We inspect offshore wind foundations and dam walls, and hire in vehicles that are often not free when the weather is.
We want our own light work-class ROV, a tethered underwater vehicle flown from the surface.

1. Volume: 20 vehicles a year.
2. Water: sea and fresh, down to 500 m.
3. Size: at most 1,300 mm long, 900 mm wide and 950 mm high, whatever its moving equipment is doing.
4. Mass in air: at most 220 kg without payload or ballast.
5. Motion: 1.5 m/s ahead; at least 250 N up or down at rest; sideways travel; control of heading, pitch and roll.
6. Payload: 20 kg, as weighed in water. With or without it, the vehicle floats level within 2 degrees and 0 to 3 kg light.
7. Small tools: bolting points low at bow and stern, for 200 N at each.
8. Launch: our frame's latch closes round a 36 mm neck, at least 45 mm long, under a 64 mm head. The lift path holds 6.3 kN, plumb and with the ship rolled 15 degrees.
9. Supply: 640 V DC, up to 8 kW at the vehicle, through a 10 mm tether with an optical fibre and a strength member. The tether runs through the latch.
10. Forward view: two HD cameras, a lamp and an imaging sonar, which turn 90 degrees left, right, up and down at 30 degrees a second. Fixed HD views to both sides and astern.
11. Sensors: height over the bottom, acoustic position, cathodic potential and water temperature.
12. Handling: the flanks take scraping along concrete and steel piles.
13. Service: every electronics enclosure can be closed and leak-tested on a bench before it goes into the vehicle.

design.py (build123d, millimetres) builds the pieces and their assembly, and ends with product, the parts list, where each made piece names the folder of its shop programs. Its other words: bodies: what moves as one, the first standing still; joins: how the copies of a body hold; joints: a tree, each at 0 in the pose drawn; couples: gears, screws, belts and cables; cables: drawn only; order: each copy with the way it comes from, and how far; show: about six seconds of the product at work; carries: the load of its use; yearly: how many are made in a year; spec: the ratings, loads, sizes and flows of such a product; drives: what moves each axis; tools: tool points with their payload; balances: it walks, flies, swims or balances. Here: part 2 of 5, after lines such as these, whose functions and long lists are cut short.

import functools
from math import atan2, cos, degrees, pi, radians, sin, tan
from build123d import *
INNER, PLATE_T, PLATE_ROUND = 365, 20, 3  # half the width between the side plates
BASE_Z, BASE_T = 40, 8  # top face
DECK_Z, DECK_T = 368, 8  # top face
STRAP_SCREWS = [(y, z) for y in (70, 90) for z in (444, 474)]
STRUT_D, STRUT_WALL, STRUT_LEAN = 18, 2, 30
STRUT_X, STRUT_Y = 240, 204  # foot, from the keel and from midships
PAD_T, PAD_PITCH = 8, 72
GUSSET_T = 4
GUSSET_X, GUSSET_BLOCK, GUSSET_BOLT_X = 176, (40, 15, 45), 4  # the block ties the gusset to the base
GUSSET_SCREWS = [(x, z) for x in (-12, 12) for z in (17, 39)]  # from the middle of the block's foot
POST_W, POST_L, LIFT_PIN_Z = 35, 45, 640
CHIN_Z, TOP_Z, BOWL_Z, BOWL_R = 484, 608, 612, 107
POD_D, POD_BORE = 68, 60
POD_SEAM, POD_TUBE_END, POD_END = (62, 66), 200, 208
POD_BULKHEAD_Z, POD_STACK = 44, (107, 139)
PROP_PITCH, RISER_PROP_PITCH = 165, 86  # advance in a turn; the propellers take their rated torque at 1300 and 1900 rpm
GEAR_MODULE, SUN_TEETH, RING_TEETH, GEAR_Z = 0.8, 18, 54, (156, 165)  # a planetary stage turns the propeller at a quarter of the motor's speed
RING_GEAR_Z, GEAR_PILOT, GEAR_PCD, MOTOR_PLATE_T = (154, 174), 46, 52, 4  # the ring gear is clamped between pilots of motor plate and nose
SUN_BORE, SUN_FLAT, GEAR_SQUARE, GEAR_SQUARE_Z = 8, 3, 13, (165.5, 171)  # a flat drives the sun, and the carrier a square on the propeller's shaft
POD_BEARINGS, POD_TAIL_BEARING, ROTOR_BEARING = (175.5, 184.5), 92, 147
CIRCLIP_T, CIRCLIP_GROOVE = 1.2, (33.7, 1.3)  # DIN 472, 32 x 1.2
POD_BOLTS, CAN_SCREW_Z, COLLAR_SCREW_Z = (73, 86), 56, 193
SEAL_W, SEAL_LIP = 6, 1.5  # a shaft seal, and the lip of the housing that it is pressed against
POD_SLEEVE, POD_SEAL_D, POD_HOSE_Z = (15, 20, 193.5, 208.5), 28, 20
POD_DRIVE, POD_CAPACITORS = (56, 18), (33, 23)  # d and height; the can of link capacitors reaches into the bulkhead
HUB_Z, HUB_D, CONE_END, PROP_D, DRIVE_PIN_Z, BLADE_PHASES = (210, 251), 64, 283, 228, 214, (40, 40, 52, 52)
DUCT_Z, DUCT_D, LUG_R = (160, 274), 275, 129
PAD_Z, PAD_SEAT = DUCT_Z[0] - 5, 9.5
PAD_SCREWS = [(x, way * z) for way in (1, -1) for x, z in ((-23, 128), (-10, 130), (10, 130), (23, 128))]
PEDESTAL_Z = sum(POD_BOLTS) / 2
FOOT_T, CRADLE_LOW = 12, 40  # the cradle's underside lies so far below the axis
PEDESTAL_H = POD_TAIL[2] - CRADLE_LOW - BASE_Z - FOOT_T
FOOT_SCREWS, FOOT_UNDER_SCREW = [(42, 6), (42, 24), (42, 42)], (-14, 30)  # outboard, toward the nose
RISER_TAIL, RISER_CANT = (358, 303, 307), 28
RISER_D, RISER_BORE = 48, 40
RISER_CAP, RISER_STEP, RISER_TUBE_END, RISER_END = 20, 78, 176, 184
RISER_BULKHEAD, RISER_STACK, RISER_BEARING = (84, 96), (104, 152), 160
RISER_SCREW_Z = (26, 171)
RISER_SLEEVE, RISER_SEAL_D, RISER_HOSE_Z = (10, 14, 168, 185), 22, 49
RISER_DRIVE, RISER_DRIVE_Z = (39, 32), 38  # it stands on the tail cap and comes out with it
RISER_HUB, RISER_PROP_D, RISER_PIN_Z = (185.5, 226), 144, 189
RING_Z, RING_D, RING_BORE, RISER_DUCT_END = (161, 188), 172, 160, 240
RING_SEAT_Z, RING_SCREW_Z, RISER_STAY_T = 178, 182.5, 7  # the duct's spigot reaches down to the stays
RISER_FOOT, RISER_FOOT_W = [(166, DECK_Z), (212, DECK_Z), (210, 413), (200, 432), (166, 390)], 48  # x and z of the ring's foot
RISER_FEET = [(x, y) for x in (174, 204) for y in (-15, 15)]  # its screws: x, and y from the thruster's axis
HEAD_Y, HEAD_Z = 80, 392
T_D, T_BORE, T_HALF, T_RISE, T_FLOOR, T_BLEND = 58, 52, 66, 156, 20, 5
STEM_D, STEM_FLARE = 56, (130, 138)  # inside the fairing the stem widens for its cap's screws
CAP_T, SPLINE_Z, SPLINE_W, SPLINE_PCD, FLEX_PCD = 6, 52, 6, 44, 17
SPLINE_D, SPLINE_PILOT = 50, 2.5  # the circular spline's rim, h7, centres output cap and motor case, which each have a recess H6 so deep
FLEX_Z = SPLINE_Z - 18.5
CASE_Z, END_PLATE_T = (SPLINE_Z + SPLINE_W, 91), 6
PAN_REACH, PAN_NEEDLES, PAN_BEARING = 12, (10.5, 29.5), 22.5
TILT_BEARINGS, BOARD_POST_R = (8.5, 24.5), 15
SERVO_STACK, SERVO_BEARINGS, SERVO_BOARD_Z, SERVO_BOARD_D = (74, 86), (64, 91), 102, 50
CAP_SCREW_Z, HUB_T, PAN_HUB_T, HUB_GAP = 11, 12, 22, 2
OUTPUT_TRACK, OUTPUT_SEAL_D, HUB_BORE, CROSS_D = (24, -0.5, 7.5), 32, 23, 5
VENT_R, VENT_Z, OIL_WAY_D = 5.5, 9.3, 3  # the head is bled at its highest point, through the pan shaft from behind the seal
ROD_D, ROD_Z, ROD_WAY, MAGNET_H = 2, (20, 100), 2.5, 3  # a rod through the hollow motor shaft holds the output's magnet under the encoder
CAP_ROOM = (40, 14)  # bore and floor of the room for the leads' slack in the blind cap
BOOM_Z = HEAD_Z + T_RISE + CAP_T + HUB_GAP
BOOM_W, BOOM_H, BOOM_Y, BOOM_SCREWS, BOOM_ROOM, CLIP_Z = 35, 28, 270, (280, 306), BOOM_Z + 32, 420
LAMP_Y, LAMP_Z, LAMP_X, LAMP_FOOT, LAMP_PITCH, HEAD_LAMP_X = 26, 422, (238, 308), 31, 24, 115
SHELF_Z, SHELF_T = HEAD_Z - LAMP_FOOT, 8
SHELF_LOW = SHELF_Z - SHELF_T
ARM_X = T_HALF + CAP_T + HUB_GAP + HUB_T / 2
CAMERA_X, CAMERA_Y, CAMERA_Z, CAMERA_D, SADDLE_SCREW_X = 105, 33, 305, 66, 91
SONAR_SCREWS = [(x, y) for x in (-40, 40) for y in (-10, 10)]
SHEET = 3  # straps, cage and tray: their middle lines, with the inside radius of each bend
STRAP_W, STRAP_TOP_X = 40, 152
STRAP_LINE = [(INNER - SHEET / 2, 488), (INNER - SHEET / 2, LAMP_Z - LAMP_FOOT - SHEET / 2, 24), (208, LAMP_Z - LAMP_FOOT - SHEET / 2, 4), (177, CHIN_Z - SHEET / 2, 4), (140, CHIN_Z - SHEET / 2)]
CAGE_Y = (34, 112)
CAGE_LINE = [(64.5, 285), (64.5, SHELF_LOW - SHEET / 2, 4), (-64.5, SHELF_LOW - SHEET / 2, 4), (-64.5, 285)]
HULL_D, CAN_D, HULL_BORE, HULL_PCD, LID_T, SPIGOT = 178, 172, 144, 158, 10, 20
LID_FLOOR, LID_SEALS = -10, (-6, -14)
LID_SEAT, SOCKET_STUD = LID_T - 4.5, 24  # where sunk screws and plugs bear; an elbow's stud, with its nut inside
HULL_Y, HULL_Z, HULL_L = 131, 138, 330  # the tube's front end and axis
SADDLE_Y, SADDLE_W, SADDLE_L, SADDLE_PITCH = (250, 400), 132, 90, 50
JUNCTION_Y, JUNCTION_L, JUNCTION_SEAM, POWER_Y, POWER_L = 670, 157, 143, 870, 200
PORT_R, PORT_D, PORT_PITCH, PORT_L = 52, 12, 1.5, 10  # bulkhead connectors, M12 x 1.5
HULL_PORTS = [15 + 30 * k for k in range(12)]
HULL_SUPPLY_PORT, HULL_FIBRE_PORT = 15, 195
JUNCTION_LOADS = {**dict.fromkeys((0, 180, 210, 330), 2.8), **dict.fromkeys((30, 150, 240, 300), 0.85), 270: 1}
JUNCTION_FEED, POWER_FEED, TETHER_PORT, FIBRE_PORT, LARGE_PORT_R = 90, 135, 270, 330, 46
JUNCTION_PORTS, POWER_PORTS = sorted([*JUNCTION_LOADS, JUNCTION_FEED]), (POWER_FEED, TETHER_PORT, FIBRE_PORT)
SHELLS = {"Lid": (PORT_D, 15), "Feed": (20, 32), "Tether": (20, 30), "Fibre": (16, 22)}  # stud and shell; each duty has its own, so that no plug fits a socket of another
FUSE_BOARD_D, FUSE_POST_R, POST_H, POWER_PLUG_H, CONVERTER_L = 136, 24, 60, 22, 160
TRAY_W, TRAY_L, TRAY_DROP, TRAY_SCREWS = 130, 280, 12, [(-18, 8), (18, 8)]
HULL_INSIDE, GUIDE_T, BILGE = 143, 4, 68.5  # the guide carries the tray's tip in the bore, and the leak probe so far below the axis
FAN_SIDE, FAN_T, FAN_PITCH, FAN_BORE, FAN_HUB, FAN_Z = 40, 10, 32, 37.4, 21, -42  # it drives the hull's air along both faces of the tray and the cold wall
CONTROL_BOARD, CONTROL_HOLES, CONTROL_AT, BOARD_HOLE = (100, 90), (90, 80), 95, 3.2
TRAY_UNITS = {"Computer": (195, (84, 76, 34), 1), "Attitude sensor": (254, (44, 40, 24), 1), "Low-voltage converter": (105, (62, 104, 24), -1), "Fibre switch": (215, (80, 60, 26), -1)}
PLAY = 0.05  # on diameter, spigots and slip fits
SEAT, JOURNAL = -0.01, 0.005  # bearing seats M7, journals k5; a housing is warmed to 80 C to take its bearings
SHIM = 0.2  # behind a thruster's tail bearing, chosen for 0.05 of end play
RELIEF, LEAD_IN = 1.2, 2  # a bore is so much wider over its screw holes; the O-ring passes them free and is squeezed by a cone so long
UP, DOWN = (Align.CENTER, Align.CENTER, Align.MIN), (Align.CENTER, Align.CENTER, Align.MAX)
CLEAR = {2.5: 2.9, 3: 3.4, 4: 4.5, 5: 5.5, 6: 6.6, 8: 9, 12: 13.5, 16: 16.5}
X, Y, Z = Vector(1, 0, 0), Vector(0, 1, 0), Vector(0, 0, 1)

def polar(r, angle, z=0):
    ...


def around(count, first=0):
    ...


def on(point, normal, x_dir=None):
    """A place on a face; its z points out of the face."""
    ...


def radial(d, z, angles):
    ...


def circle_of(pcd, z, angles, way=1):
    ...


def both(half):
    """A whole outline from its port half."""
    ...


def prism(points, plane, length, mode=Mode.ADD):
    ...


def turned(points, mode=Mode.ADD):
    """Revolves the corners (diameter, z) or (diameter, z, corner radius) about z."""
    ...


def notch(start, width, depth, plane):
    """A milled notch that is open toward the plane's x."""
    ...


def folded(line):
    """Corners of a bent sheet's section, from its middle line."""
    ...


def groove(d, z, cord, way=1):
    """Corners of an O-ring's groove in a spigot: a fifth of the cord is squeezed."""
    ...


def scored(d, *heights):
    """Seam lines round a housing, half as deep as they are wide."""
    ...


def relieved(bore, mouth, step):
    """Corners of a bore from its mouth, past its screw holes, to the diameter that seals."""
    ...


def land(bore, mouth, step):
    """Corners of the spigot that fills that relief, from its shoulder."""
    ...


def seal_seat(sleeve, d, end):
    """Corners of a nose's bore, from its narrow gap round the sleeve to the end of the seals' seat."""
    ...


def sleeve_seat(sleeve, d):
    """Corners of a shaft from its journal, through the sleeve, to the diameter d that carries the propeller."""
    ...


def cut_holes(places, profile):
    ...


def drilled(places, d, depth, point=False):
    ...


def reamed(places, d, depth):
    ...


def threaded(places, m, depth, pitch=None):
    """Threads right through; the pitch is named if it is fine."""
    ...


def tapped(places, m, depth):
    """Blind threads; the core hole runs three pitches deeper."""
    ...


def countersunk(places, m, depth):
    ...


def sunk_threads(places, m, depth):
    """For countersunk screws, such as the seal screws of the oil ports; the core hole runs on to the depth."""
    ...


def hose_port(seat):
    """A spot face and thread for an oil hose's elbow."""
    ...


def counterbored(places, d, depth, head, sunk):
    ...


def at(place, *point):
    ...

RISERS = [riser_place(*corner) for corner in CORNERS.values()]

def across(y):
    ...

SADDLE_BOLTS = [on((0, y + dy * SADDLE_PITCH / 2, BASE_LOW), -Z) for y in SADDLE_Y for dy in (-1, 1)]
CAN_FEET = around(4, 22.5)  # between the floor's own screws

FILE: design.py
def make_strut_pad():
    with BuildPart() as pad:
        with BuildSketch():
            RectangleRounded(30, PAD_PITCH + 24, 8)
        extrude(amount=PAD_T)
        threaded([Pos(0, dy * PAD_PITCH / 2, PAD_T) for dy in (-1, 1)], 8, PAD_T)
    return pad.part


def make_gusset():
    """x across the vehicle, y up; its outer edge lies along the strut."""
    along = lambda z: (STRUT_X - STRUT_D / 2 / cos(radians(STRUT_LEAN)) - (z - BASE_Z - PAD_T) * tan(radians(STRUT_LEAN)), z)
    with BuildPart() as gusset:
        prism([(154, BASE_Z + 1), (208, BASE_Z + 1), along(64), along(124), (154, 84)], Plane.XY, GUSSET_T)
        drilled([Pos(GUSSET_X + x, BASE_Z + z, GUSSET_T) for x, z in GUSSET_SCREWS], CLEAR[4], GUSSET_T)
    return gusset.part


def make_gusset_block():
    with BuildPart() as block:
        Box(*GUSSET_BLOCK, align=UP)
        threaded([on((x, -GUSSET_BLOCK[1] / 2, z), -Y) for x, z in GUSSET_SCREWS], 4, GUSSET_BLOCK[1])
        tapped([on((GUSSET_BOLT_X, 0, 0), -Z)], 8, 14)
    return block.part


def make_lift_post():
    with BuildPart() as post:
        Box(POST_W, POST_L, LIFT_PIN_Z + 24 - DECK_Z, align=UP)
        drilled([on((POST_W / 2, 0, LIFT_PIN_Z - DECK_Z), X)], CLEAR[16], POST_W)
    return post.part


FORK, FORK_LOW, FORK_ARCH, FORK_GAP = 48, -24, 43, POST_W + 0.2
TETHER_D, GRIP_D, GRIP_L, GRIP_Z = 10, 22, 30, 100  # the tether's strength member is potted in a sleeve that bears on this shoulder
MOUTH_R = 4  # the trailing tether bends over it
BULLET = [(GRIP_D, FORK_LOW), (66, FORK_LOW), (66, 60), (36, 88), (36, 136), (64, 136), (64, 145), (24, 186), (14, 186, MOUTH_R), (14, GRIP_Z), (GRIP_D, GRIP_Z)]


def make_bullet():
    """The launch frame's latch closes under its head; the tether runs down its bore. z = 0 is the cross bolt."""
    with BuildPart() as bullet:
        turned(BULLET)
        with BuildSketch(Plane.XY.offset(FORK_LOW)):
            Rectangle(80, 80)
            Rectangle(FORK, FORK, mode=Mode.SUBTRACT)
        extrude(amount=120, mode=Mode.SUBTRACT)
        with BuildSketch(Plane.XZ):
            SlotCenterToCenter(2 * FORK_ARCH, FORK_GAP, rotation=90)
        extrude(amount=FORK, both=True, mode=Mode.SUBTRACT)
        drilled([on((FORK / 2, 0, 0), X)], CLEAR[16], FORK)
        drilled([on((side * FORK / 2, y, 57), X * side) for side in (1, -1) for y in (-12, 12)], 4, 8, point=True)
        (foot, low), (tip, high) = BULLET[6:8]
        slope = (foot - tip) / 2 / (high - low)
        drilled([on(polar(foot / 2 - 4 * slope, a, low + 4), polar(1, a, slope)) for a in around(2, 145)], 5, 10, point=True)  # square to the cone
    return bullet.part


# ================================================================ Horizontal thruster
POD_FIT = POD_BORE - PLAY
CAN_JOINT, TAIL_JOINT, NOSE_JOINT = (POD_BORE, POD_SEAM[0], CAN_SCREW_Z - 2.5), (POD_BORE, POD_SEAM[1], POD_BOLTS[1] + 4), (POD_BORE, POD_TUBE_END, COLLAR_SCREW_Z - 3)
POD_TUBE = [(POD_D - 1, POD_SEAM[1]), (POD_D, POD_SEAM[1] + 0.5), (POD_D, POD_TUBE_END - 0.5), (POD_D - 1, POD_TUBE_END), *relieved(*NOSE_JOINT),
            (POD_BORE, POD_STACK[0]), (POD_BORE - 2, POD_STACK[0]), (POD_BORE - 2, POD_STACK[0] - 6), (POD_BORE, POD_STACK[0] - 6), *relieved(*TAIL_JOINT)[::-1]]
POD_NOSE = [(33, GEAR_SQUARE_Z[1] + 0.5), (GEAR_PILOT - 1, GEAR_SQUARE_Z[1] + 0.5), (GEAR_PILOT - PLAY, GEAR_SQUARE_Z[1] + 1), (GEAR_PILOT - PLAY, RING_GEAR_Z[1]), (58, RING_GEAR_Z[1]),
            (POD_FIT, RING_GEAR_Z[1] + 1), *groove(POD_BORE, 185, 2), *land(*NOSE_JOINT)[::-1], (POD_D, POD_TUBE_END), (POD_D, 205), (HUB_D, POD_END),
            *seal_seat(POD_SLEEVE, POD_SEAL_D, POD_END), (32 + SEAT, POD_SLEEVE[2]), (32 + SEAT, GEAR_SQUARE_Z[1] + 1)]  # inside
POD_BULKHEAD = [(POD_CAPACITORS[0] + 1, POD_BULKHEAD_Z), (58, POD_BULKHEAD_Z), (POD_FIT, POD_BULKHEAD_Z + 1), *groove(POD_BORE, 48.5, 2), *land(*CAN_JOINT)[::-1], (POD_D, POD_SEAM[0]), (POD_D, POD_SEAM[1]),
                *land(*TAIL_JOINT), *groove(POD_BORE, 95, 2), (POD_FIT, 99), (58, 100), (29, 100), (28 + SEAT, 99.5), (28 + SEAT, POD_TAIL_BEARING - SHIM), (23, POD_TAIL_BEARING - SHIM), (23, 91), (14, 91),
                *[(d, POD_BULKHEAD_Z + POD_CAPACITORS[1] + 1) for d in (14, POD_CAPACITORS[0] + 1)]]  # inside
POD_CAN = [(PORT_D, 0), (POD_D, 0, 8), (POD_D, POD_SEAM[0] - 0.5), (POD_D - 1, POD_SEAM[0]), *relieved(*CAN_JOINT), (POD_BORE, PORT_L), (PORT_D, PORT_L)]
POD_SHAFT = [(0, GEAR_SQUARE_Z[0]), (18, GEAR_SQUARE_Z[0]), (19, GEAR_SQUARE_Z[0] + 0.5), (19, POD_BEARINGS[0]), (15 + JOURNAL, POD_BEARINGS[0]), *sleeve_seat(POD_SLEEVE, 11.97),
             (11.97, 239.5), (11, 240), (0, 240)]
ROTOR_SHAFT = [(0, POD_TAIL_BEARING), (11, POD_TAIL_BEARING), (12 + JOURNAL, 92.5), (12 + JOURNAL, 100), (16, 100), (20 - PLAY, 104), (20 - PLAY, POD_STACK[1] + 2), (24, POD_STACK[1] + 2), (24, POD_STACK[1] + 5),
               (13, POD_STACK[1] + 5), (13, ROTOR_BEARING), (10 + JOURNAL, ROTOR_BEARING), (10 + JOURNAL, GEAR_Z[0] - 0.5), (9.4, GEAR_Z[0]), (SUN_BORE - 0.03, GEAR_Z[0]),
               (SUN_BORE - 0.03, GEAR_Z[1] - 0.8), (SUN_BORE - 1, GEAR_Z[1] - 0.3), (0, GEAR_Z[1] - 0.3)]
MOTOR_PLATE_Z = RING_GEAR_Z[0] - MOTOR_PLATE_T
MOTOR_PLATE = [(23, ROTOR_BEARING - 0.5), (28, ROTOR_BEARING - 0.5), (28, MOTOR_PLATE_Z), (POD_BORE - 1.4, MOTOR_PLATE_Z), (POD_BORE - 0.4, MOTOR_PLATE_Z + 0.5), (POD_BORE - 0.4, RING_GEAR_Z[0]),
               (GEAR_PILOT - PLAY, RING_GEAR_Z[0]), (GEAR_PILOT - PLAY, GEAR_Z[0] - 0.8), (GEAR_PILOT - 0.6, GEAR_Z[0] - 0.5), (19, GEAR_Z[0] - 0.5), (19, ROTOR_BEARING + 6), (22 + SEAT, ROTOR_BEARING + 6),
               (22 + SEAT, ROTOR_BEARING)]
CONE = [(CLEAR[6], HUB_Z[1] - 6), (11, HUB_Z[1] - 6), (12 - PLAY, HUB_Z[1] - 5.5), (12 - PLAY, HUB_Z[1]), (HUB_D, HUB_Z[1]), (HUB_D, HUB_Z[1] + 3, 3), (27, CONE_END, 2), (CLEAR[6], CONE_END)]
CAN_SCREWS, COLLAR_SCREWS, GEAR_SCREWS = around(8), around(4, 45), around(6)
COLLAR_D = 76
POD_OIL_PORT = Pos(0, 20, POD_END)  # thrusters and head are filled under vacuum, with this port uppermost, and topped up at their compensator
POD_HOSE = on((0, 0.5 - POD_D / 2, POD_HOSE_Z), -Y, -Z)
POD_LEAD_R, POD_LEADS, POD_DRIVE_PCD, POD_DRIVE_SCREWS = 21.5, (67.5, 112.5), 47, around(2, 22.5)
POD_EARTH = circle_of(POD_DRIVE_PCD, POD_BULKHEAD_Z, [292.5], -1)[0]  # a stud of its own beside the drive; its face and the spigots are masked from anodising


def make_pod_tube():
    with BuildPart() as tube:
        turned(POD_TUBE)
        drilled([spot for z in POD_BOLTS for spot in radial(POD_D, z, [270])], CLEAR[6], 6)
        drilled(radial(POD_D, COLLAR_SCREW_Z, COLLAR_SCREWS), CLEAR[4], 6)
    return tube.part


def make_pod_nose():
    with BuildPart() as nose:
        turned(POD_NOSE)
        with Locations((0, 0, POD_BEARINGS[0])):
            Cylinder(CIRCLIP_GROOVE[0] / 2, CIRCLIP_GROOVE[1], align=DOWN, mode=Mode.SUBTRACT)
        tapped(radial(POD_FIT + RELIEF, COLLAR_SCREW_Z, COLLAR_SCREWS), 4, 9.8)
        tapped(circle_of(GEAR_PCD, RING_GEAR_Z[1], GEAR_SCREWS, -1), 3, 7)
        sunk_threads([POD_OIL_PORT], 4, POD_END - POD_NOSE[0][1])
    return nose.part


def make_pod_bulkhead():
    with BuildPart() as bulkhead:
        turned(POD_BULKHEAD)
        tapped(radial(POD_FIT + RELIEF, CAN_SCREW_Z, CAN_SCREWS), 3, 7.6)
        tapped([spot for z in POD_BOLTS for spot in radial(POD_FIT + RELIEF, z, [270])], 6, 17.2)
        tapped([*circle_of(POD_DRIVE_PCD, POD_BULKHEAD_Z, POD_DRIVE_SCREWS, -1), POD_EARTH], 3, 8)
        drilled(circle_of(2 * POD_LEAD_R, 100, POD_LEADS), 6, 100 - POD_BULKHEAD_Z)  # phase and Hall leads, and the oil
    return bulkhead.part


def make_pod_can():
    with BuildPart() as can:
        turned(POD_CAN)
        countersunk(radial(POD_D, CAN_SCREW_Z, CAN_SCREWS), 3, 6)
        hose_port(POD_HOSE)
    return can.part


def make_pod_shaft():
    with BuildPart() as shaft:
        turned(POD_SHAFT)
        with BuildSketch(Plane.XY.offset(GEAR_SQUARE_Z[0])):
            Rectangle(2 * GEAR_SQUARE, 2 * GEAR_SQUARE)
            Rectangle(GEAR_SQUARE - PLAY, GEAR_SQUARE - PLAY, mode=Mode.SUBTRACT)
        extrude(amount=GEAR_SQUARE_Z[1] - GEAR_SQUARE_Z[0], mode=Mode.SUBTRACT)
        tapped([Pos(0, 0, 240)], 6, 13)
        reamed(radial(12, DRIVE_PIN_Z, [0]), 4, 12)
    return shaft.part


def make_rotor_shaft():
    with BuildPart() as shaft:
        turned(ROTOR_SHAFT)
        with Locations((SUN_FLAT, 0, GEAR_Z[0])):
            Box(SUN_BORE, SUN_BORE, GEAR_Z[1] - GEAR_Z[0], align=(Align.MIN, Align.CENTER, Align.MIN), mode=Mode.SUBTRACT)
    return shaft.part


def make_motor_plate():
    with BuildPart() as plate:
        turned(MOTOR_PLATE)
        drilled(circle_of(GEAR_PCD, MOTOR_PLATE_Z, GEAR_SCREWS, -1), CLEAR[3], MOTOR_PLATE_T)
        drilled(circle_of(37, MOTOR_PLATE_Z, around(3, 90), -1), 5, GEAR_Z[0] - MOTOR_PLATE_Z)  # oil ways
    return plate.part


def pitched(pitch, *rows):
    """Adds the half rise to each section's radius, half width and thickness."""
    return [(r, half, (half - BLADE_EDGE) * pitch / (2 * pi * r), thick) for r, half, thick in rows]


BLADE_EDGE, BLADE_Z, PIN_SLOT = 0.5, sum(HUB_Z) / 2, 7  # both edges of a blade have this radius, as it thrusts both ways
BLADE_ROWS = pitched(PROP_PITCH, (24, 14, 8), (60, 27, 6.5), (116, 51, 3.5))
RISER_BLADE_ROWS = pitched(RISER_PROP_PITCH, (15, 9, 5.5), (40, 19, 4.5), (74, 31, 3))


def blade_section(r, half, rise, thick, z, hand):
    """Two arcs that thin toward round edges."""
    chord = Vector(half - BLADE_EDGE, hand * rise)
    normal = Z.cross(chord).normalized()
    with BuildSketch(Plane((r, 0, z), x_dir=Y, z_dir=X)) as section:
        with BuildLine():
            back, face = (ThreePointArc((normal * BLADE_EDGE - chord) * side, normal * side * thick / 2, (normal * BLADE_EDGE + chord) * side) for side in (1, -1))
            for before, after in ((back, face), (face, back)):
                TangentArc(before @ 1, after @ 0, tangent=before % 1)
        make_face()
    return section.sketch.face()


def blades(rows, d, z, hand):
    with BuildPart() as blade:
        loft([blade_section(*row, z, hand) for row in rows])
        with Locations((0, 0, z)):
            Cylinder(d / 2, 60, rotation=(0, 0, 180), mode=Mode.INTERSECT)
    return [Rot(0, 0, a) * blade.part for a in around(3)]


def propeller_casting(hand, stock=0):
    with BuildPart() as casting:
        with Locations((0, 0, BLADE_Z)):
            Cylinder(HUB_D / 2, HUB_Z[1] - HUB_Z[0] + 2 * stock, rotation=(0, 0, 180))
        add(blades(BLADE_ROWS, PROP_D, BLADE_Z, hand))
        fillet([edge for edge in casting.edges(Select.NEW) if abs(edge.center().Z - BLADE_Z) < 19 and abs(edge.center().Y) + abs(edge.center().X + HUB_D / 2) > 0.1], 1.5)
    return casting.part


def propeller(hand):
    with BuildPart() as screw:
        add(propeller_casting(hand))
        reamed([on((0, 0, HUB_Z[0]), -Z)], 12, HUB_Z[1] - HUB_Z[0])
        with BuildSketch(Plane.XY.offset(HUB_Z[0])):  # for the drive pin
            SlotOverall(34, 4.2)
        extrude(amount=PIN_SLOT, mode=Mode.SUBTRACT)
    return screw.part


def make_right_propeller():
    return propeller(1)


def make_left_propeller():
    return propeller(-1)


def make_hub_cone():
    with BuildPart() as cone:
        turned(CONE)
    return cone.part


DUCT_LIP, DUCT_THROAT, DUCT_FLARE = DUCT_D - 6, PROP_D + 4, 26
DUCT_WAIST = [(DUCT_D, DUCT_Z[1] - 5), (250, DUCT_Z[1] - DUCT_FLARE, 40), (250, DUCT_Z[0] + 29, 8), (DUCT_D - 9, DUCT_Z[0] + 24), (DUCT_D - 9, DUCT_Z[0] + 18, 3.5), (DUCT_D, DUCT_Z[0] + 16)]
DUCT_SKIN = [(DUCT_D - 1.5, DUCT_Z[0]), (DUCT_D, DUCT_Z[0] + 0.75), *DUCT_WAIST[::-1], (DUCT_D, DUCT_Z[1] - 0.75), (DUCT_D - 1.5, DUCT_Z[1])]
DUCT_BORE = [(DUCT_THROAT, DUCT_Z[1] - DUCT_FLARE, 40), (DUCT_THROAT, DUCT_Z[0] + DUCT_FLARE, 40)]
DUCT = [(DUCT_LIP, DUCT_Z[0]), *DUCT_SKIN, (DUCT_LIP, DUCT_Z[1]), *DUCT_BORE]
FLARE_SLOPE = (DUCT_LIP - DUCT_THROAT) / 2 / DUCT_FLARE
LUG_COUNT, LUG_D, LUG_W, LUG_ROUND = 6, 248, 12, 3
LUG_H = (DUCT_LIP - LUG_D) / 2 / FLARE_SLOPE  # a guard's lugs are what is left of a ring in each mouth, so they run down to the flare
LUG_RING_H = LUG_H + 0.3  # the cutter runs out above the ring's foot
RINGED_DUCT = [(LUG_D, DUCT_Z[0]), *DUCT_SKIN, (LUG_D, DUCT_Z[1]), (LUG_D, DUCT_Z[1] - LUG_RING_H), *DUCT_BORE, (LUG_D, DUCT_Z[0] + LUG_RING_H)]
MOUTHS = [on((0, 0, z), Z * out, X) for z, out in zip(DUCT_Z, (-1, 1))]
PAD_SPOT_D, PAD_SPOT_DEPTH = 3.5, 8.8  # spot faces for the carrier's screws


def duct_bay():
    """The room between two lugs; the origin is the middle of the mouth."""
    with BuildPart() as bay:
        turned([(0, 5), (DUCT_LIP + 10 * FLARE_SLOPE, 5), (LUG_D - FLARE_SLOPE, -LUG_H - 0.5), (0, -LUG_H - 0.5)])
        for inward in (polar(1, 90), polar(1, 360 / LUG_COUNT - 90)):
            split(bisect_by=Plane(inward * LUG_W / 2, z_dir=inward))
        fillet([edge for edge in bay.edges() if edge.geom_type not in (GeomType.LINE, GeomType.CIRCLE)], LUG_ROUND)
    return bay.part


def make_duct():
    bay = duct_bay()
    with BuildPart() as duct:
        turned(RINGED_DUCT)
        add([mouth * Rot(0, 0, turn) * bay for mouth in MOUTHS for turn in around(LUG_COUNT)], mode=Mode.SUBTRACT)
        tapped([mouth * spot for mouth in MOUTHS for spot in circle_of(2 * LUG_R, 0, around(LUG_COUNT))], 4, 8)
        seats = [on((x, y, DUCT_Z[0] + PAD_SPOT_DEPTH), -Z) for x, y in PAD_SCREWS]
        cut_holes(seats, [(0, -PAD_SPOT_DEPTH), (PAD_SPOT_D, -PAD_SPOT_DEPTH), (PAD_SPOT_D, 0), (0, 0)])
        tapped(seats, 3, 7.2)
        drilled(radial(DUCT_D - 9, DUCT_Z[0] + 22, around(6)), 3, 3, point=True)
    return duct.part


CARRIER_BORE, CARRIER_Z, STAY_T = POD_D + 0.1, (176, 204), 11


def carrier_casting(stock=0):
    bore, (low, high) = CARRIER_BORE - 2 * stock, CARRIER_Z
    with BuildPart() as carrier:
        for up in (1, -1):
            stay = [(35, low + 0.5), (35, high - 0.5), (108, 186, 20), (124, 166), (134, DUCT_Z[0]), (134, PAD_Z - 3), (112, PAD_Z - 3, 30)]
            prism([(up * y, *rest) for y, *rest in stay], Plane.YZ.offset(-STAY_T / 2), STAY_T)
        chamfer([e for e in carrier.edges() if e.length > 50], 3)
        with Locations((0, 0, PAD_Z)):
            with GridLocations(0, 2 * LUG_R - 1, 1, 2):
                Box(56, 11, DUCT_Z[0] + PAD_SEAT - PAD_Z, align=UP)
        turned(DUCT, Mode.SUBTRACT)
        turned([(POD_D + 1.5, low), (COLLAR_D - 3, low), (COLLAR_D, low + 3), (COLLAR_D, high), (bore, high), (bore, low + 0.7 + stock)])
        fillet([edge for edge in carrier.edges(Select.NEW).filter_by(Axis.Z) if edge.length > 15], 2)
    return carrier.part


def make_duct_carrier():
    with BuildPart() as carrier:
        add(carrier_casting())
        countersunk(radial(COLLAR_D, COLLAR_SCREW_Z, COLLAR_SCREWS), 4, 6)
        drilled([on((x, y, PAD_Z), -Z) for x, y in PAD_SCREWS], CLEAR[3], 20)
    return carrier.part


def make_cradle():
    """Lies under the pod, which runs along y at z = CRADLE_LOW."""
    with BuildPart() as cradle:
        Box(40, 90, 11.5, align=UP)
        with Locations((0, 0, CRADLE_LOW)):
            Cylinder(POD_D / 2, 100, rotation=(90, 0, 0), mode=Mode.SUBTRACT)
        drilled([on((0, z - PEDESTAL_Z, 0), -Z) for z in POD_BOLTS], CLEAR[6], 12)
        drilled([on((0, CAN_SCREW_Z - PEDESTAL_Z, 0), -Z)], 8, 12)  # room for a screw's head
    return cradle.part


PEDESTAL = [(4, -23), (4, -12), (8, -8), (8, 8), (4, 12), (4, 23)]


def make_pedestal():
    with BuildPart() as pedestal:
        prism(both(PEDESTAL), Plane.XY, PEDESTAL_H)
        drilled([Pos(0, z - PEDESTAL_Z, PEDESTAL_H) for z in POD_BOLTS], CLEAR[6], PEDESTAL_H)
        drilled([on((4, y, PEDESTAL_H - 8 - 13.5 * k), X) for y in (-16.5, 16.5) for k in range(6)], 6.5, 8)
    return pedestal.part


def make_pedestal_foot():
    with BuildPart() as foot:
        prism([(-24, -26, 6), (30, -26, 6), (52, -6, 6), (52, 52, 6), (-24, 52, 6)], Plane.XY, FOOT_T)
        drilled([Pos(x, y, FOOT_T) for x, y in FOOT_SCREWS], CLEAR[8], FOOT_T)
        threaded([Pos(*FOOT_UNDER_SCREW, FOOT_T)], 8, FOOT_T)
        drilled([Pos(0, z - PEDESTAL_Z, FOOT_T) for z in POD_BOLTS], CLEAR[6], FOOT_T)
    return foot.part


# ================================================================ Vertical thruster
RISER_FIT, RISER_MOUTH, RISER_NECK, RISER_COLLAR = RISER_BORE - PLAY, RISER_BORE + 1, RISER_D - 2, 55
RISER_OIL_PORT, RISER_COLLAR_SCREWS = Pos(15.7, 0, RISER_END), around(4, 45)
RISER_HOSE = radial(RISER_D - 1, RISER_HOSE_Z, [180])[0]
RISER_LEAD_R, RISER_DRIVE_SCREWS = 15.5, around(2, 45)
RISER_EARTH = Pos(-RISER_LEAD_R, 0, RISER_DRIVE_Z)  # on the cap, which is screwed to the tube in bare countersinks
CAP_JOINT, NECK_JOINT = (RISER_MOUTH, RISER_CAP, RISER_SCREW_Z[0] + 2.5), (RISER_BORE, RISER_TUBE_END, RISER_SCREW_Z[1] - 2.5)
RISER_TUBE = [(RISER_D - 1, RISER_CAP), (RISER_D, RISER_CAP + 0.5), (RISER_D, RISER_STEP - 2), (RISER_NECK, RISER_STEP), (RISER_NECK, RISER_TUBE_END), *relieved(*NECK_JOINT),
              (RISER_BORE, RISER_STACK[0]), (RISER_BORE - 2, RISER_STACK[0]), (RISER_BORE - 2, RISER_BULKHEAD[1]), (RISER_MOUTH, RISER_BULKHEAD[1]), *relieved(*CAP_JOINT)[::-1]]
RISER_TAIL_CAP = [(PORT_D, 0), (RISER_D, 0, 13), (RISER_D, RISER_CAP), *land(*CAP_JOINT), *groove(RISER_MOUTH, 33.5, 2), (RISER_MOUTH - PLAY, RISER_DRIVE_Z - 1), (39, RISER_DRIVE_Z), (22, RISER_DRIVE_Z),
                  (22, PORT_L), (PORT_D, PORT_L)]
RISER_NOSE = [(27, RISER_BEARING), (38, RISER_BEARING), (RISER_FIT, 161), *groove(RISER_BORE, 164, 2), *land(*NECK_JOINT)[::-1], (RISER_NECK, RISER_TUBE_END), (RISER_NECK, 182), (44, RISER_END),
              *seal_seat(RISER_SLEEVE, RISER_SEAL_D, RISER_END), (26 + SEAT, RISER_SLEEVE[2]), (26 + SEAT, 160.5)]
RISER_WALL = [(15, RISER_BULKHEAD[0]), (RISER_MOUTH - PLAY, RISER_BULKHEAD[0]), (RISER_MOUTH - PLAY, RISER_BULKHEAD[1]), (23, RISER_BULKHEAD[1]),
              (22 + SEAT, 95.5), (22 + SEAT, 89 - SHIM), (18, 89 - SHIM), (18, 88), (15, 88)]
RISER_SHAFT = [(0, 89), (7, 89), (8 + JOURNAL, 89.5), (8 + JOURNAL, 96), (11, 96), (12 - PLAY, 97), (12 - PLAY, 154), (15, 154), (15, 158), (13, RISER_BEARING), (10 + JOURNAL, RISER_BEARING),
               *sleeve_seat(RISER_SLEEVE, 7.97), (7.97, 205.5), (7, 206), (0, 206)]


def make_riser_tube():
    with BuildPart() as tube:
        turned(RISER_TUBE)
        countersunk(radial(RISER_D, RISER_SCREW_Z[0], around(4)), 3, 6)
        drilled(radial(RISER_NECK, RISER_SCREW_Z[1], RISER_COLLAR_SCREWS), CLEAR[3], 6)
        hose_port(RISER_HOSE)
    return tube.part


def make_riser_cap():
    with BuildPart() as cap:
        turned(RISER_TAIL_CAP)
        tapped(radial(RISER_MOUTH + RELIEF - PLAY, RISER_SCREW_Z[0], around(4)), 3, 6.1)
        tapped([RISER_EARTH], 3, 6)
        tapped(circle_of(2 * RISER_LEAD_R, RISER_DRIVE_Z, RISER_DRIVE_SCREWS), 3, 9)
    return cap.part


def make_riser_nose():
    with BuildPart() as nose:
        turned(RISER_NOSE)
        tapped(radial(RISER_FIT + RELIEF, RISER_SCREW_Z[1], RISER_COLLAR_SCREWS), 3, 6.2)
        sunk_threads([RISER_OIL_PORT], 3, RISER_END - RISER_BEARING)
    return nose.part


def make_riser_bulkhead():
    with BuildPart() as bulkhead:
        turned(RISER_WALL)
        drilled(circle_of(2 * RISER_LEAD_R, RISER_BULKHEAD[1], [90, 270]), 5, RISER_BULKHEAD[1] - RISER_BULKHEAD[0])  # phase and Hall leads, and the oil
    return bulkhead.part


def make_riser_shaft():
    with BuildPart() as shaft:
        turned(RISER_SHAFT)
        tapped([Pos(0, 0, 206)], 4, 9)
        reamed(radial(8, RISER_PIN_Z, [0]), 3, 8)
    return shaft.part

def riser_propeller(hand):
    with BuildPart() as screw:
        turned([(0, RISER_HUB[0]), (44, RISER_HUB[0]), (44, RISER_HUB[1], 14), (0, RISER_HUB[1])])
        add([Rot(0, 0, 60) * blade for blade in blades(RISER_BLADE_ROWS, RISER_PROP_D, RISER_HUB[0] + 13.5, hand)])
        counterbored([Pos(0, 0, RISER_HUB[1])], CLEAR[4], 30, 8, 12)
        drilled([on((0, 0, RISER_HUB[0]), -Z)], 8.2, RISER_SHAFT[-1][1] - RISER_HUB[0])
        with BuildSketch(Plane.XY.offset(RISER_HUB[0])):
            SlotOverall(28, 3.2)
        extrude(amount=5.5, mode=Mode.SUBTRACT)
    return screw.part


def make_right_riser_propeller():
    return riser_propeller(1)


def make_left_riser_propeller():
    return riser_propeller(-1)


RISER_SEAT, RISER_COLLAR_Z = RISER_NECK + 0.1, (159, 183)
RING_FOOT = [at(RISERS[0].inverse(), x, RISER_TAIL[1], z) for x, z in RISER_FOOT]
RING_SCREWS = radial(RING_D, RING_SCREW_Z, around(3))


def riser_carrier_casting(stock=0):
    (low, high), bore = RING_Z, RISER_SEAT - 2 * stock
    with BuildPart() as carrier:
        for angle in around(4):
            stay = both([(1, low + 1), (RISER_STAY_T / 2, low + 3.5), (RISER_STAY_T / 2, RING_SEAT_Z - 4), (1, RING_SEAT_Z - 1.5)])
            prism(stay, Plane(polar(25, angle), x_dir=polar(1, angle + 90), z_dir=polar(1, angle)), RING_BORE / 2 - 23)
        turned([(RING_BORE, low), (RING_D, low, 1.5), (RING_D, high, 0.8), (RING_BORE + 1.6, high), (RING_BORE, high - 0.8)])
        turned([(RISER_NECK + 1.5, RISER_COLLAR_Z[0]), (RISER_COLLAR, RISER_COLLAR_Z[0]), (RISER_COLLAR, RISER_COLLAR_Z[1]), (bore, RISER_COLLAR_Z[1]), (bore, RISER_COLLAR_Z[0] + 0.7 + stock)])
        fillet([edge for edge in carrier.edges().filter_by(Axis.Z) if abs(min(abs(edge.center().X), abs(edge.center().Y)) - RISER_STAY_T / 2) < 0.01], 2)
        prism([(p.X, p.Z) for p in RING_FOOT], Plane.XZ.offset(-RISER_FOOT_W / 2), RISER_FOOT_W)
    return carrier.part


def make_riser_carrier():
    """Collar, stays, ring and foot lead the thrust into the deck."""
    with BuildPart() as carrier:
        add(riser_carrier_casting())
        drilled(radial(RING_D, RISER_SCREW_Z[1], RISER_COLLAR_SCREWS), 7, 8)  # drill and driver reach the collar through these
        countersunk(radial(RISER_COLLAR, RISER_SCREW_Z[1], RISER_COLLAR_SCREWS), 3, 6)
        sunk_threads(RING_SCREWS, 4, (RING_D - RING_BORE) / 2)
        tapped([RISERS[0].inverse() * on((x, RISER_TAIL[1] + y, DECK_Z), -Z) for x, y in RISER_FEET], 6, 14)
    return carrier.part


def make_riser_duct():
    """Its spigot stands in the carrier's ring as cast, whose three screws pin and centre it."""
    high, throat, spigot = RING_Z[1], RISER_PROP_D + 4, RING_BORE - 1.2
    with BuildPart() as duct:
        turned([(RING_BORE - 6, RING_SEAT_Z), (spigot - 1, RING_SEAT_Z), (spigot, RING_SEAT_Z + 0.5), (spigot, high), (RING_D - 6, high), (RING_D - 6, high + 3), (156, high + 6),
                (156, RISER_DUCT_END - 20), (164, RISER_DUCT_END - 16), (164, RISER_DUCT_END - 8), (RING_D - 2, RISER_DUCT_END - 4), (RING_D - 2, RISER_DUCT_END, 1.5), (RING_D - 9, RISER_DUCT_END),
                (throat, RISER_DUCT_END - 14, 20), (throat, high - 4, 10)])
        drilled(radial(RING_BORE, RING_SCREW_Z, around(3)), 4, 8)
    return duct.part


# ================================================================ Pan-tilt head; both axes share one drive
T_FIT, CASE_D = T_BORE - PLAY, T_BORE - 0.4
T_JOINT, T_SEAL_Z = (T_BORE, CAP_T, CAP_SCREW_Z + 2.5), 18
CAP_RIM = [(T_D - 4, 0), (T_D, 2), (T_D, CAP_T), *land(*T_JOINT), *groove(T_BORE, T_SEAL_Z, 2)]


def cap_profile(reach, first, last):  # inside
    """Its bearings lie between first and last; toward the spline the spigot is relieved, so that oil and air pass round the drive."""
    spline, gap = SPLINE_Z + reach, OUTPUT_TRACK[0] + 1
    return [(gap, 0), *CAP_RIM, (T_FIT, spline - 7), (CASE_D, spline - 6), (CASE_D, spline + SPLINE_PILOT), (SPLINE_D, spline + SPLINE_PILOT), (SPLINE_D, spline), (38, spline), (38, last + 0.5),
            (37 + SEAT, last), (37 + SEAT, first), (OUTPUT_SEAL_D + 0.6, first), (OUTPUT_SEAL_D, first - 0.5), (OUTPUT_SEAL_D, SEAL_LIP), (gap, SEAL_LIP)]


def shaft_profile(reach, hub, last):
    """Stub, seal track, journal, a flange behind the last bearing, and the flexspline's pilot."""
    end, flex = -HUB_GAP - hub, FLEX_Z + reach
    return [(0, end), (HUB_BORE - 1, end), (HUB_BORE - 0.03, end + 1), (HUB_BORE - 0.03, -HUB_GAP), OUTPUT_TRACK[:2], OUTPUT_TRACK[::2], (25 + JOURNAL, OUTPUT_TRACK[2] + 0.6), (25 + JOURNAL, last),
            (28, last), (28, flex - 0.5), (24, flex - 0.5), (24, flex), (10.97, flex), (10.97, flex + 2.2), (10.4, flex + 2.5), (0, flex + 2.5)]


PAN_LAST, TILT_LAST = PAN_NEEDLES[1] + 12, TILT_BEARINGS[1] + 7
PAN_CAP, OUTPUT_CAP = cap_profile(PAN_REACH, PAN_NEEDLES[0], PAN_LAST), cap_profile(0, TILT_BEARINGS[0], TILT_LAST)
PAN_SHAFT, OUTPUT_SHAFT = shaft_profile(PAN_REACH, PAN_HUB_T, PAN_LAST), shaft_profile(0, HUB_T, TILT_LAST)
BEARING_SPACER = [(25.2, TILT_BEARINGS[0] + 7), (28.5, TILT_BEARINGS[0] + 7), (28.5, TILT_BEARINGS[1]), (25.2, TILT_BEARINGS[1])]
BLIND_CAP = [(PORT_D, 0), *CAP_RIM, (T_FIT, 21), (T_BORE - 2, 22), (CAP_ROOM[0], 22), CAP_ROOM, (25, CAP_ROOM[1]), (25, PORT_L), (PORT_D, PORT_L)]  # inside
HEAD_OIL_PORT, HEAD_HOSE = on(polar(17, 45), -Z), on(polar(17, 315), -Z, X)
MOTOR_CASE = [(SPLINE_D, CASE_Z[0] - SPLINE_PILOT), (CASE_D, CASE_Z[0] - SPLINE_PILOT), (CASE_D, CASE_Z[1]), (37, CASE_Z[1]), (36, CASE_Z[1] - 0.5), (36, SERVO_STACK[0]), (34.5, SERVO_STACK[0]), (34.5, 69), (13.6, 69),
              (13 + SEAT, 68.7), (13 + SEAT, SERVO_BEARINGS[0]), (11, SERVO_BEARINGS[0]), (11, 62.5), (37, 62.5), (37, CASE_Z[0]), (SPLINE_D, CASE_Z[0])]
END_PLATE = [(13.6, CASE_Z[1] - 1), (35.4, CASE_Z[1] - 1), (36 - PLAY, CASE_Z[1] - 0.7), (36 - PLAY, CASE_Z[1]), (CASE_D, CASE_Z[1]), (CASE_D, CASE_Z[1] + END_PLATE_T), (11, CASE_Z[1] + END_PLATE_T), (11, CASE_Z[1] + 5),
             (13 + SEAT, CASE_Z[1] + 5), (13 + SEAT, CASE_Z[1] - 0.7)]
SERVO_SHAFT = [(0, SPLINE_Z - 2), (8, SPLINE_Z - 2), (8, SPLINE_Z), (5.97, SPLINE_Z), (5.97, 96.2), (5.4, 96.5), (0, 96.5)]
NOTCH_D, SERVO_FLAT, MOTOR_LEAD_X = 12, (SPLINE_Z + 8, 2.5), -14
NOTCH_ENDS = (T_BORE / 2, MOTOR_LEAD_X - 2)  # the pan drive's feed lies in the first notch, the motor's own leads in the second; no plug passes a hole
CAP_SCREWS, SPLINE_SCREWS = around(4), around(6, 30)
HEAD = Pos(0, HEAD_Y, HEAD_Z)
T_MOUTHS = [on((0, 0, T_RISE + CAP_T), -Z, -X), on((T_HALF + CAP_T, 0, 0), -X, Z), on((-T_HALF - CAP_T, 0, 0), X, Z)]  # pan drive, tilt drive, blind cap
T_SCREWS = [mouth * spot for mouth in T_MOUTHS for spot in radial(T_D, CAP_SCREW_Z, CAP_SCREWS)]
T_CONE = 30  # from each mouth's relief down to the bore


def make_head_housing():
    with BuildPart() as housing:
        Cylinder(T_D / 2, 2 * T_HALF, rotation=(0, 90, 0))
        Cylinder(STEM_D / 2, STEM_FLARE[0], align=UP)
        fillet(housing.edges().filter_by(GeomType.BSPLINE), T_BLEND)
        turned([(0, STEM_FLARE[0]), (STEM_D, STEM_FLARE[0]), (T_D, STEM_FLARE[1]), (T_D, T_RISE), (0, T_RISE)])
        drilled([T_MOUTHS[2] * on((0, 0, CAP_T), -Z)], T_BORE, 2 * T_HALF)
        drilled([Pos(0, 0, T_RISE)], T_BORE, T_RISE - T_FLOOR)
        wide, step = T_BORE + RELIEF, T_JOINT[2] - CAP_T
        cut_holes([mouth * on((0, 0, CAP_T), -Z) for mouth in T_MOUTHS], [(0, -1), (wide + 2.8, -1), (wide, 0.4), (wide, step), (wide - 4 * tan(radians(T_CONE)), step + 2), (0, step + 2)])
        countersunk(T_SCREWS, 3, 6)
    return housing.part


def output_cap(profile, reach):
    turned(profile)
    tapped(circle_of(SPLINE_PCD, SPLINE_Z + reach, SPLINE_SCREWS), 3, 6)
    tapped(radial(T_FIT + RELIEF, CAP_SCREW_Z, CAP_SCREWS), 3, 4.5)
    drilled(radial(CASE_D, SPLINE_Z + reach - 3, around(2)), OIL_WAY_D, 7.5)


def make_pan_cap():
    with BuildPart() as cap:
        output_cap(PAN_CAP, PAN_REACH)
    return cap.part


def make_output_cap():
    with BuildPart() as cap:
        output_cap(OUTPUT_CAP, 0)
    return cap.part


def make_blind_cap():
    with BuildPart() as cap:
        turned(BLIND_CAP)
        sunk_threads([HEAD_OIL_PORT], 3, CAP_ROOM[1])
        threaded([HEAD_HOSE], 5, CAP_ROOM[1])
        tapped(radial(T_FIT + RELIEF, CAP_SCREW_Z, CAP_SCREWS), 3, 6.6)
    return cap.part


def output_shaft(profile, reach, hub):
    turned(profile)
    tapped(circle_of(FLEX_PCD, FLEX_Z + reach, around(6)), 3, 6)
    drilled([Pos(0, 0, profile[-1][1])], ROD_D + PLAY, profile[-1][1] - reach - ROD_Z[0], point=True)
    reamed(radial(HUB_BORE, -HUB_GAP - hub / 2, [0]), CROSS_D, HUB_BORE)  # the cross screw's ground shoulder carries torque and weight, in double shear


PAN_VENT = on((0, VENT_R, PAN_SHAFT[0][1]), -Z)


def make_pan_shaft():
    with BuildPart() as shaft:
        output_shaft(PAN_SHAFT, PAN_REACH, PAN_HUB_T)
        sunk_threads([PAN_VENT], 4, VENT_Z - PAN_SHAFT[0][1] - 0.3)
        drilled(radial(25, VENT_Z, [90]), 2, 12.5 - VENT_R, point=True)
        drilled([Pos(0, 3.2, PAN_SHAFT[-1][1])], 2, 6, point=True)  # these two holes vent the flexspline's cup
        drilled(radial(28, PAN_LAST + 1.75, [90]), 1.5, 10.5, point=True)
    return shaft.part


def make_output_shaft():
    with BuildPart() as shaft:
        output_shaft(OUTPUT_SHAFT, 0, HUB_T)
    return shaft.part


def make_bearing_spacer():
    with BuildPart() as spacer:
        turned(BEARING_SPACER)
    return spacer.part


def make_encoder_rod():
    with BuildPart() as rod:
        Cylinder(ROD_D / 2, ROD_Z[1] - ROD_Z[0], align=UP)
    return rod.part


def make_motor_case():
    with BuildPart() as case:
        turned(MOTOR_CASE)
        drilled(circle_of(SPLINE_PCD, CASE_Z[1], SPLINE_SCREWS), CLEAR[3], 40)
        drilled(circle_of(30, 69, around(4)), OIL_WAY_D, 7)  # oil and air pass the web and the wall
        drilled(radial(CASE_D, 71.5, around(2)), OIL_WAY_D, 9.5)
    return case.part


def make_end_plate():
    top = CASE_Z[1] + END_PLATE_T
    with BuildPart() as plate:
        turned(END_PLATE)
        with BuildSketch(Plane.XY.offset(top)):
            for x in NOTCH_ENDS:
                SlotCenterPoint((1.5 * x, 0), (x, 0), NOTCH_D)
        extrude(amount=-END_PLATE_T - 1, mode=Mode.SUBTRACT)
        drilled(circle_of(SPLINE_PCD, top, SPLINE_SCREWS), CLEAR[3], 8)
        threaded(circle_of(2 * BOARD_POST_R, top, [90, 270]), 3, 8)
    return plate.part


def make_servo_shaft():
    with BuildPart() as shaft:
        turned(SERVO_SHAFT)
        drilled([Pos(0, 0, SERVO_SHAFT[-1][1])], ROD_WAY, SERVO_SHAFT[-1][1] - SERVO_SHAFT[0][1])
        with Locations((SERVO_FLAT[1], 0, SERVO_FLAT[0])):
            Box(2, 8, 5, align=(Align.MIN, Align.CENTER, Align.CENTER), mode=Mode.SUBTRACT)
    return shaft.part


CLIP = on((0, BOOM_Y, CLIP_Z), -Y, X)


def make_boom():
    with BuildPart() as boom:
        prism([(HEAD_Y - 24, BOOM_Z), (BOOM_Y, BOOM_Z, 40), (BOOM_Y, DECK_Z), (316, DECK_Z), (316, BOOM_Z + BOOM_H, 50), (HEAD_Y - 24, BOOM_Z + BOOM_H, 6)], Plane.YZ.offset(-BOOM_W / 2), BOOM_W)
        reamed([on((0, HEAD_Y, BOOM_Z), -Z)], HUB_BORE, BOOM_H)
        reamed([on((-BOOM_W / 2, HEAD_Y, BOOM_Z + PAN_HUB_T / 2), -X)], CROSS_D, BOOM_W)
        tapped([on((0, y, DECK_Z), -Z) for y in BOOM_SCREWS], 8, 20)
        tapped([CLIP], 4, 10)
    return boom.part


def make_tilt_arm():
    with BuildPart() as arm:
        prism(both([(BOOM_W / 2, -LAMP_FOOT), (BOOM_W / 2, BOOM_W / 2, 12)]), Plane.YZ.offset(-HUB_T / 2), HUB_T)
        reamed([on((HUB_T / 2, 0, 0), X)], HUB_BORE, HUB_T)
        reamed([on((0, -BOOM_W / 2, 0), -Y)], CROSS_D, BOOM_W)
        tapped([on((0, y * LAMP_PITCH / 2, -LAMP_FOOT), -Z) for y in (-1, 1)], 5, 9)
    return arm.part


SHELF_UNDER = [on((x, y * LAMP_PITCH / 2, 0), -Z) for x in (ARM_X, HEAD_LAMP_X) for y in (-1, 1)]
SHELF_SADDLES = [Pos(side * SADDLE_SCREW_X, y, SHELF_T) for side in (1, -1) for y in (-8, 8)]
PRONG_X, PRONG_EYES = 62, (-39, -21)


def make_shelf():
    with BuildPart() as shelf:
        prism(both([(PRONG_X - 4, -19), (PRONG_X - 4, PRONG_EYES[0]), (PRONG_X + 4, PRONG_EYES[0]), (PRONG_X + 4, -19), (125, -19, 2), (125, 19, 2)]), Plane.XY, SHELF_T)
        with Locations(*both([(PRONG_X, y) for y in PRONG_EYES])):
            Cylinder(5.5, SHELF_T, align=UP)
        countersunk(SHELF_UNDER, 5, SHELF_T)
        countersunk([Pos(x, y, SHELF_T) for x, y in SONAR_SCREWS], 4, SHELF_T)
        drilled(SHELF_SADDLES, CLEAR[4], SHELF_T)
    return shelf.part


SADDLE_GROOVE, SADDLE_NOTCH = (16, 28), (12, 18, 6)  # d and height of its axis; where the notch begins, its width and depth


def make_camera_saddle():
    """The camera's axis is y; +x is outboard."""
    top = SHELF_LOW - CAMERA_Z
    with BuildPart() as saddle:
        with Locations((0, 0, top)):
            Box(42, 44, 21, align=DOWN)
        Cylinder(CAMERA_D / 2, 50, rotation=(90, 0, 0), mode=Mode.SUBTRACT)
        with Locations((0, 0, SADDLE_GROOVE[1])):
            Cylinder(SADDLE_GROOVE[0] / 2, 50, rotation=(90, 0, 0), mode=Mode.SUBTRACT)
        notch(*SADDLE_NOTCH, Plane((0, 0, top), x_dir=X, z_dir=-Z))
        counterbored([Pos(0, y, top) for y in (-12, 12)], CLEAR[4], 20, 8, 8)
        tapped([Pos(SADDLE_SCREW_X - CAMERA_X, y, top) for y in (-8, 8)], 4, 9)
    return saddle.part


def make_sonar_cage():
    with BuildPart() as cage:
        prism(folded(CAGE_LINE), across(CAGE_Y[1]), CAGE_Y[1] - CAGE_Y[0])
        with BuildSketch(Plane.YZ):
            with Locations((sum(CAGE_Y) / 2, 317)):
                with GridLocations(17, 0, 4, 1):
                    SlotOverall(44, 9, rotation=90)
        extrude(amount=80, both=True, mode=Mode.SUBTRACT)
        drilled([Pos(x, HEAD_Y + y, SHELF_LOW) for x, y in SONAR_SCREWS], CLEAR[4], SHEET)
    return cage.part


LAMP_BOLTS = [on((x, y * LAMP_PITCH / 2, LAMP_Z - LAMP_FOOT - SHEET), -Z) for x in LAMP_X for y in (-1, 1)]


def make_lamp_strap():
    with BuildPart() as strap:
        prism(folded(STRAP_LINE), across(STRAP_W / 2), STRAP_W)
        drilled([on((INNER, y - HEAD_Y, z), X) for y, z in STRAP_SCREWS], CLEAR[8], SHEET)
        drilled(LAMP_BOLTS, CLEAR[5], SHEET)
        drilled([Pos(STRAP_TOP_X, 0, CHIN_Z)], 7, SHEET)
    return strap.part


# ================================================================ Pressure housings
def housing_wall(d, length):
    half = [(HULL_INSIDE, SPIGOT + 4), (HULL_BORE, SPIGOT + 1), (HULL_BORE, 2), (HULL_BORE + 1.6, 0), (d - 1.6, 0), (d, 0.8)]
    return half + [(dia, length - z) for dia, z in reversed(half)]


def housing_tube(d, length):
    turned(housing_wall(d, length))
    tapped(circle_of(HULL_PCD, length, around(8)) + circle_of(HULL_PCD, 0, around(8), -1), 4, 13)


def make_hull_tube():
    with BuildPart() as tube:
        housing_tube(HULL_D, HULL_L)
        tapped([spot for bolt in SADDLE_BOLTS for spot in radial(HULL_D, bolt.position.Y - HULL_Y, [270])], 6, 9.6)
    return tube.part


def make_junction_tube():
    with BuildPart() as tube:
        housing_tube(CAN_D, JUNCTION_L)
        scored(CAN_D, JUNCTION_SEAM)
    return tube.part


def make_power_tube():
    with BuildPart() as tube:
        housing_tube(CAN_D, POWER_L)
    return tube.part


LID = [(PORT_D, LID_FLOOR), (126, LID_FLOOR), (126, -SPIGOT), (HULL_BORE - 2, -SPIGOT), (HULL_BORE - PLAY, 2 - SPIGOT), *groove(HULL_BORE, LID_SEALS[1], 3.5), *groove(HULL_BORE, LID_SEALS[0], 3.5),
       (HULL_BORE - PLAY, 0), (HULL_D, 0), (HULL_D, LID_T - 1.5), (HULL_D - 3, LID_T), (20, LID_T), (20, LID_SEAT), (PORT_D, LID_SEAT)]
LID_SCREWS = circle_of(HULL_PCD, LID_SEAT, around(8))
# Each connector's earth core has a stud of its own, on a face that is masked from anodising
HULL_EARTHS, POWER_EARTHS = circle_of(86, LID_FLOOR, [0], -1), circle_of(2 * LARGE_PORT_R, LID_FLOOR, [POWER_FEED + 45, TETHER_PORT - 45], -1)
JUNCTION_EARTHS = circle_of(72, LID_FLOOR, [*JUNCTION_LOADS, JUNCTION_FEED + 30], -1)
COUPLER_R, COUPLER_ANGLE, COUPLER_L, COUPLER_AXIS = 50, 55, 56, 8  # it joins the tether's fibre to the hull's, under the power lid
COUPLER, COUPLER_HOLES = circle_of(2 * COUPLER_R, LID_FLOOR, [COUPLER_ANGLE], -1)[0], [Pos(side * 8, 0) for side in (1, -1)]


def lid():
    turned(LID)
    counterbored(circle_of(HULL_PCD, LID_T, around(8)), CLEAR[4], LID_T, 7.5, LID_T - LID_SEAT)


def elbow_ports(duty, angles, r=LARGE_PORT_R):
    drilled(circle_of(2 * r, LID_T, angles), SHELLS[duty][0] + (0.2 if duty == "Lid" else 0.5), LID_T - LID_FLOOR)


def make_blank_lid():
    with BuildPart() as cap:
        lid()
    return cap.part


def make_can_floor():
    with BuildPart() as cap:
        lid()
        threaded(circle_of(HULL_PCD, LID_T, CAN_FEET), 6, LID_T)
    return cap.part


def make_hull_lid():
    with BuildPart() as cap:
        lid()
        for angle in HULL_PORTS:
            threaded(circle_of(2 * PORT_R, LID_T, [angle]), SHELLS["Fibre"][0] if angle == HULL_FIBRE_PORT else PORT_D, LID_T - LID_FLOOR, PORT_PITCH)
        tapped(HULL_EARTHS, 4, 9)
        tapped([on((x, y, LID_FLOOR), -Z) for x, y in TRAY_SCREWS], 5, 8)
    return cap.part


def make_junction_lid():
    with BuildPart() as cap:
        lid()
        elbow_ports("Lid", JUNCTION_LOADS, PORT_R)
        elbow_ports("Feed", [JUNCTION_FEED])
        tapped(JUNCTION_EARTHS, 4, 9)
        tapped(circle_of(2 * FUSE_POST_R, LID_FLOOR, around(4, 45), -1), 3, 7)
    return cap.part


def make_power_lid():
    with BuildPart() as cap:
        lid()
        for duty, angle in zip(("Feed", "Tether", "Fibre"), POWER_PORTS):
            elbow_ports(duty, [angle])
        tapped(circle_of(2 * FUSE_POST_R, LID_FLOOR, around(3, 90), -1), 5, 8)
        tapped(POWER_EARTHS, 4, 9)
        tapped([COUPLER * hole for hole in COUPLER_HOLES], 3, 7)
    return cap.part


HULL_NOTCH, HULL_NOTCH_Y = (SADDLE_W / 2 - 12, 18, 12), -23


def make_hull_saddle():
    with BuildPart() as saddle:
        Box(SADDLE_W, SADDLE_L, 36, align=UP)
        for side in (1, -1):
            notch(*HULL_NOTCH, Plane((0, HULL_NOTCH_Y, 0), x_dir=X * side, z_dir=Z))
        with Locations((0, 0, HULL_Z - BASE_Z)):
            Cylinder(HULL_D / 2, SADDLE_L, rotation=(90, 0, 0), mode=Mode.SUBTRACT)
        drilled([on((0, dy * SADDLE_PITCH / 2, 0), -Z) for dy in (-1, 1)], CLEAR[6], 12)
        drilled([on((side * SADDLE_W / 2, 0, 13), X * side) for side in (1, -1)], 16, 8, point=True)
    return saddle.part


def tray_seat(name):
    distance, _, face = TRAY_UNITS[name]
    return on((0, distance, -TRAY_DROP - SHEET * (face < 0)), Z * face, X)


TRAY_UNIT_SCREWS = [tray_seat(name) * Pos(side * (size[0] / 2 + 5), 0) for name, (_, size, _) in TRAY_UNITS.items() for side in (1, -1)]
CONTROL_POSTS = [Pos(u * CONTROL_HOLES[0] / 2, CONTROL_AT + v * CONTROL_HOLES[1] / 2, -TRAY_DROP) for u in (1, -1) for v in (1, -1)]
GROMMETS, GROMMET_D = [Pos(side * 52, 165, -TRAY_DROP) for side in (1, -1)], 12
GUIDE, FAN_SEAT = on((0, TRAY_L + SHEET / 2, 0), Y, X), Pos(0, -FAN_Z)  # the guide's y points down
FAN, FAN_WIRES = GUIDE * FAN_SEAT * Pos(0, 0, GUIDE_T), (30, 4)
FAN_HOLES = [Pos(u * FAN_PITCH / 2, v * FAN_PITCH / 2) for u in (1, -1) for v in (1, -1)]
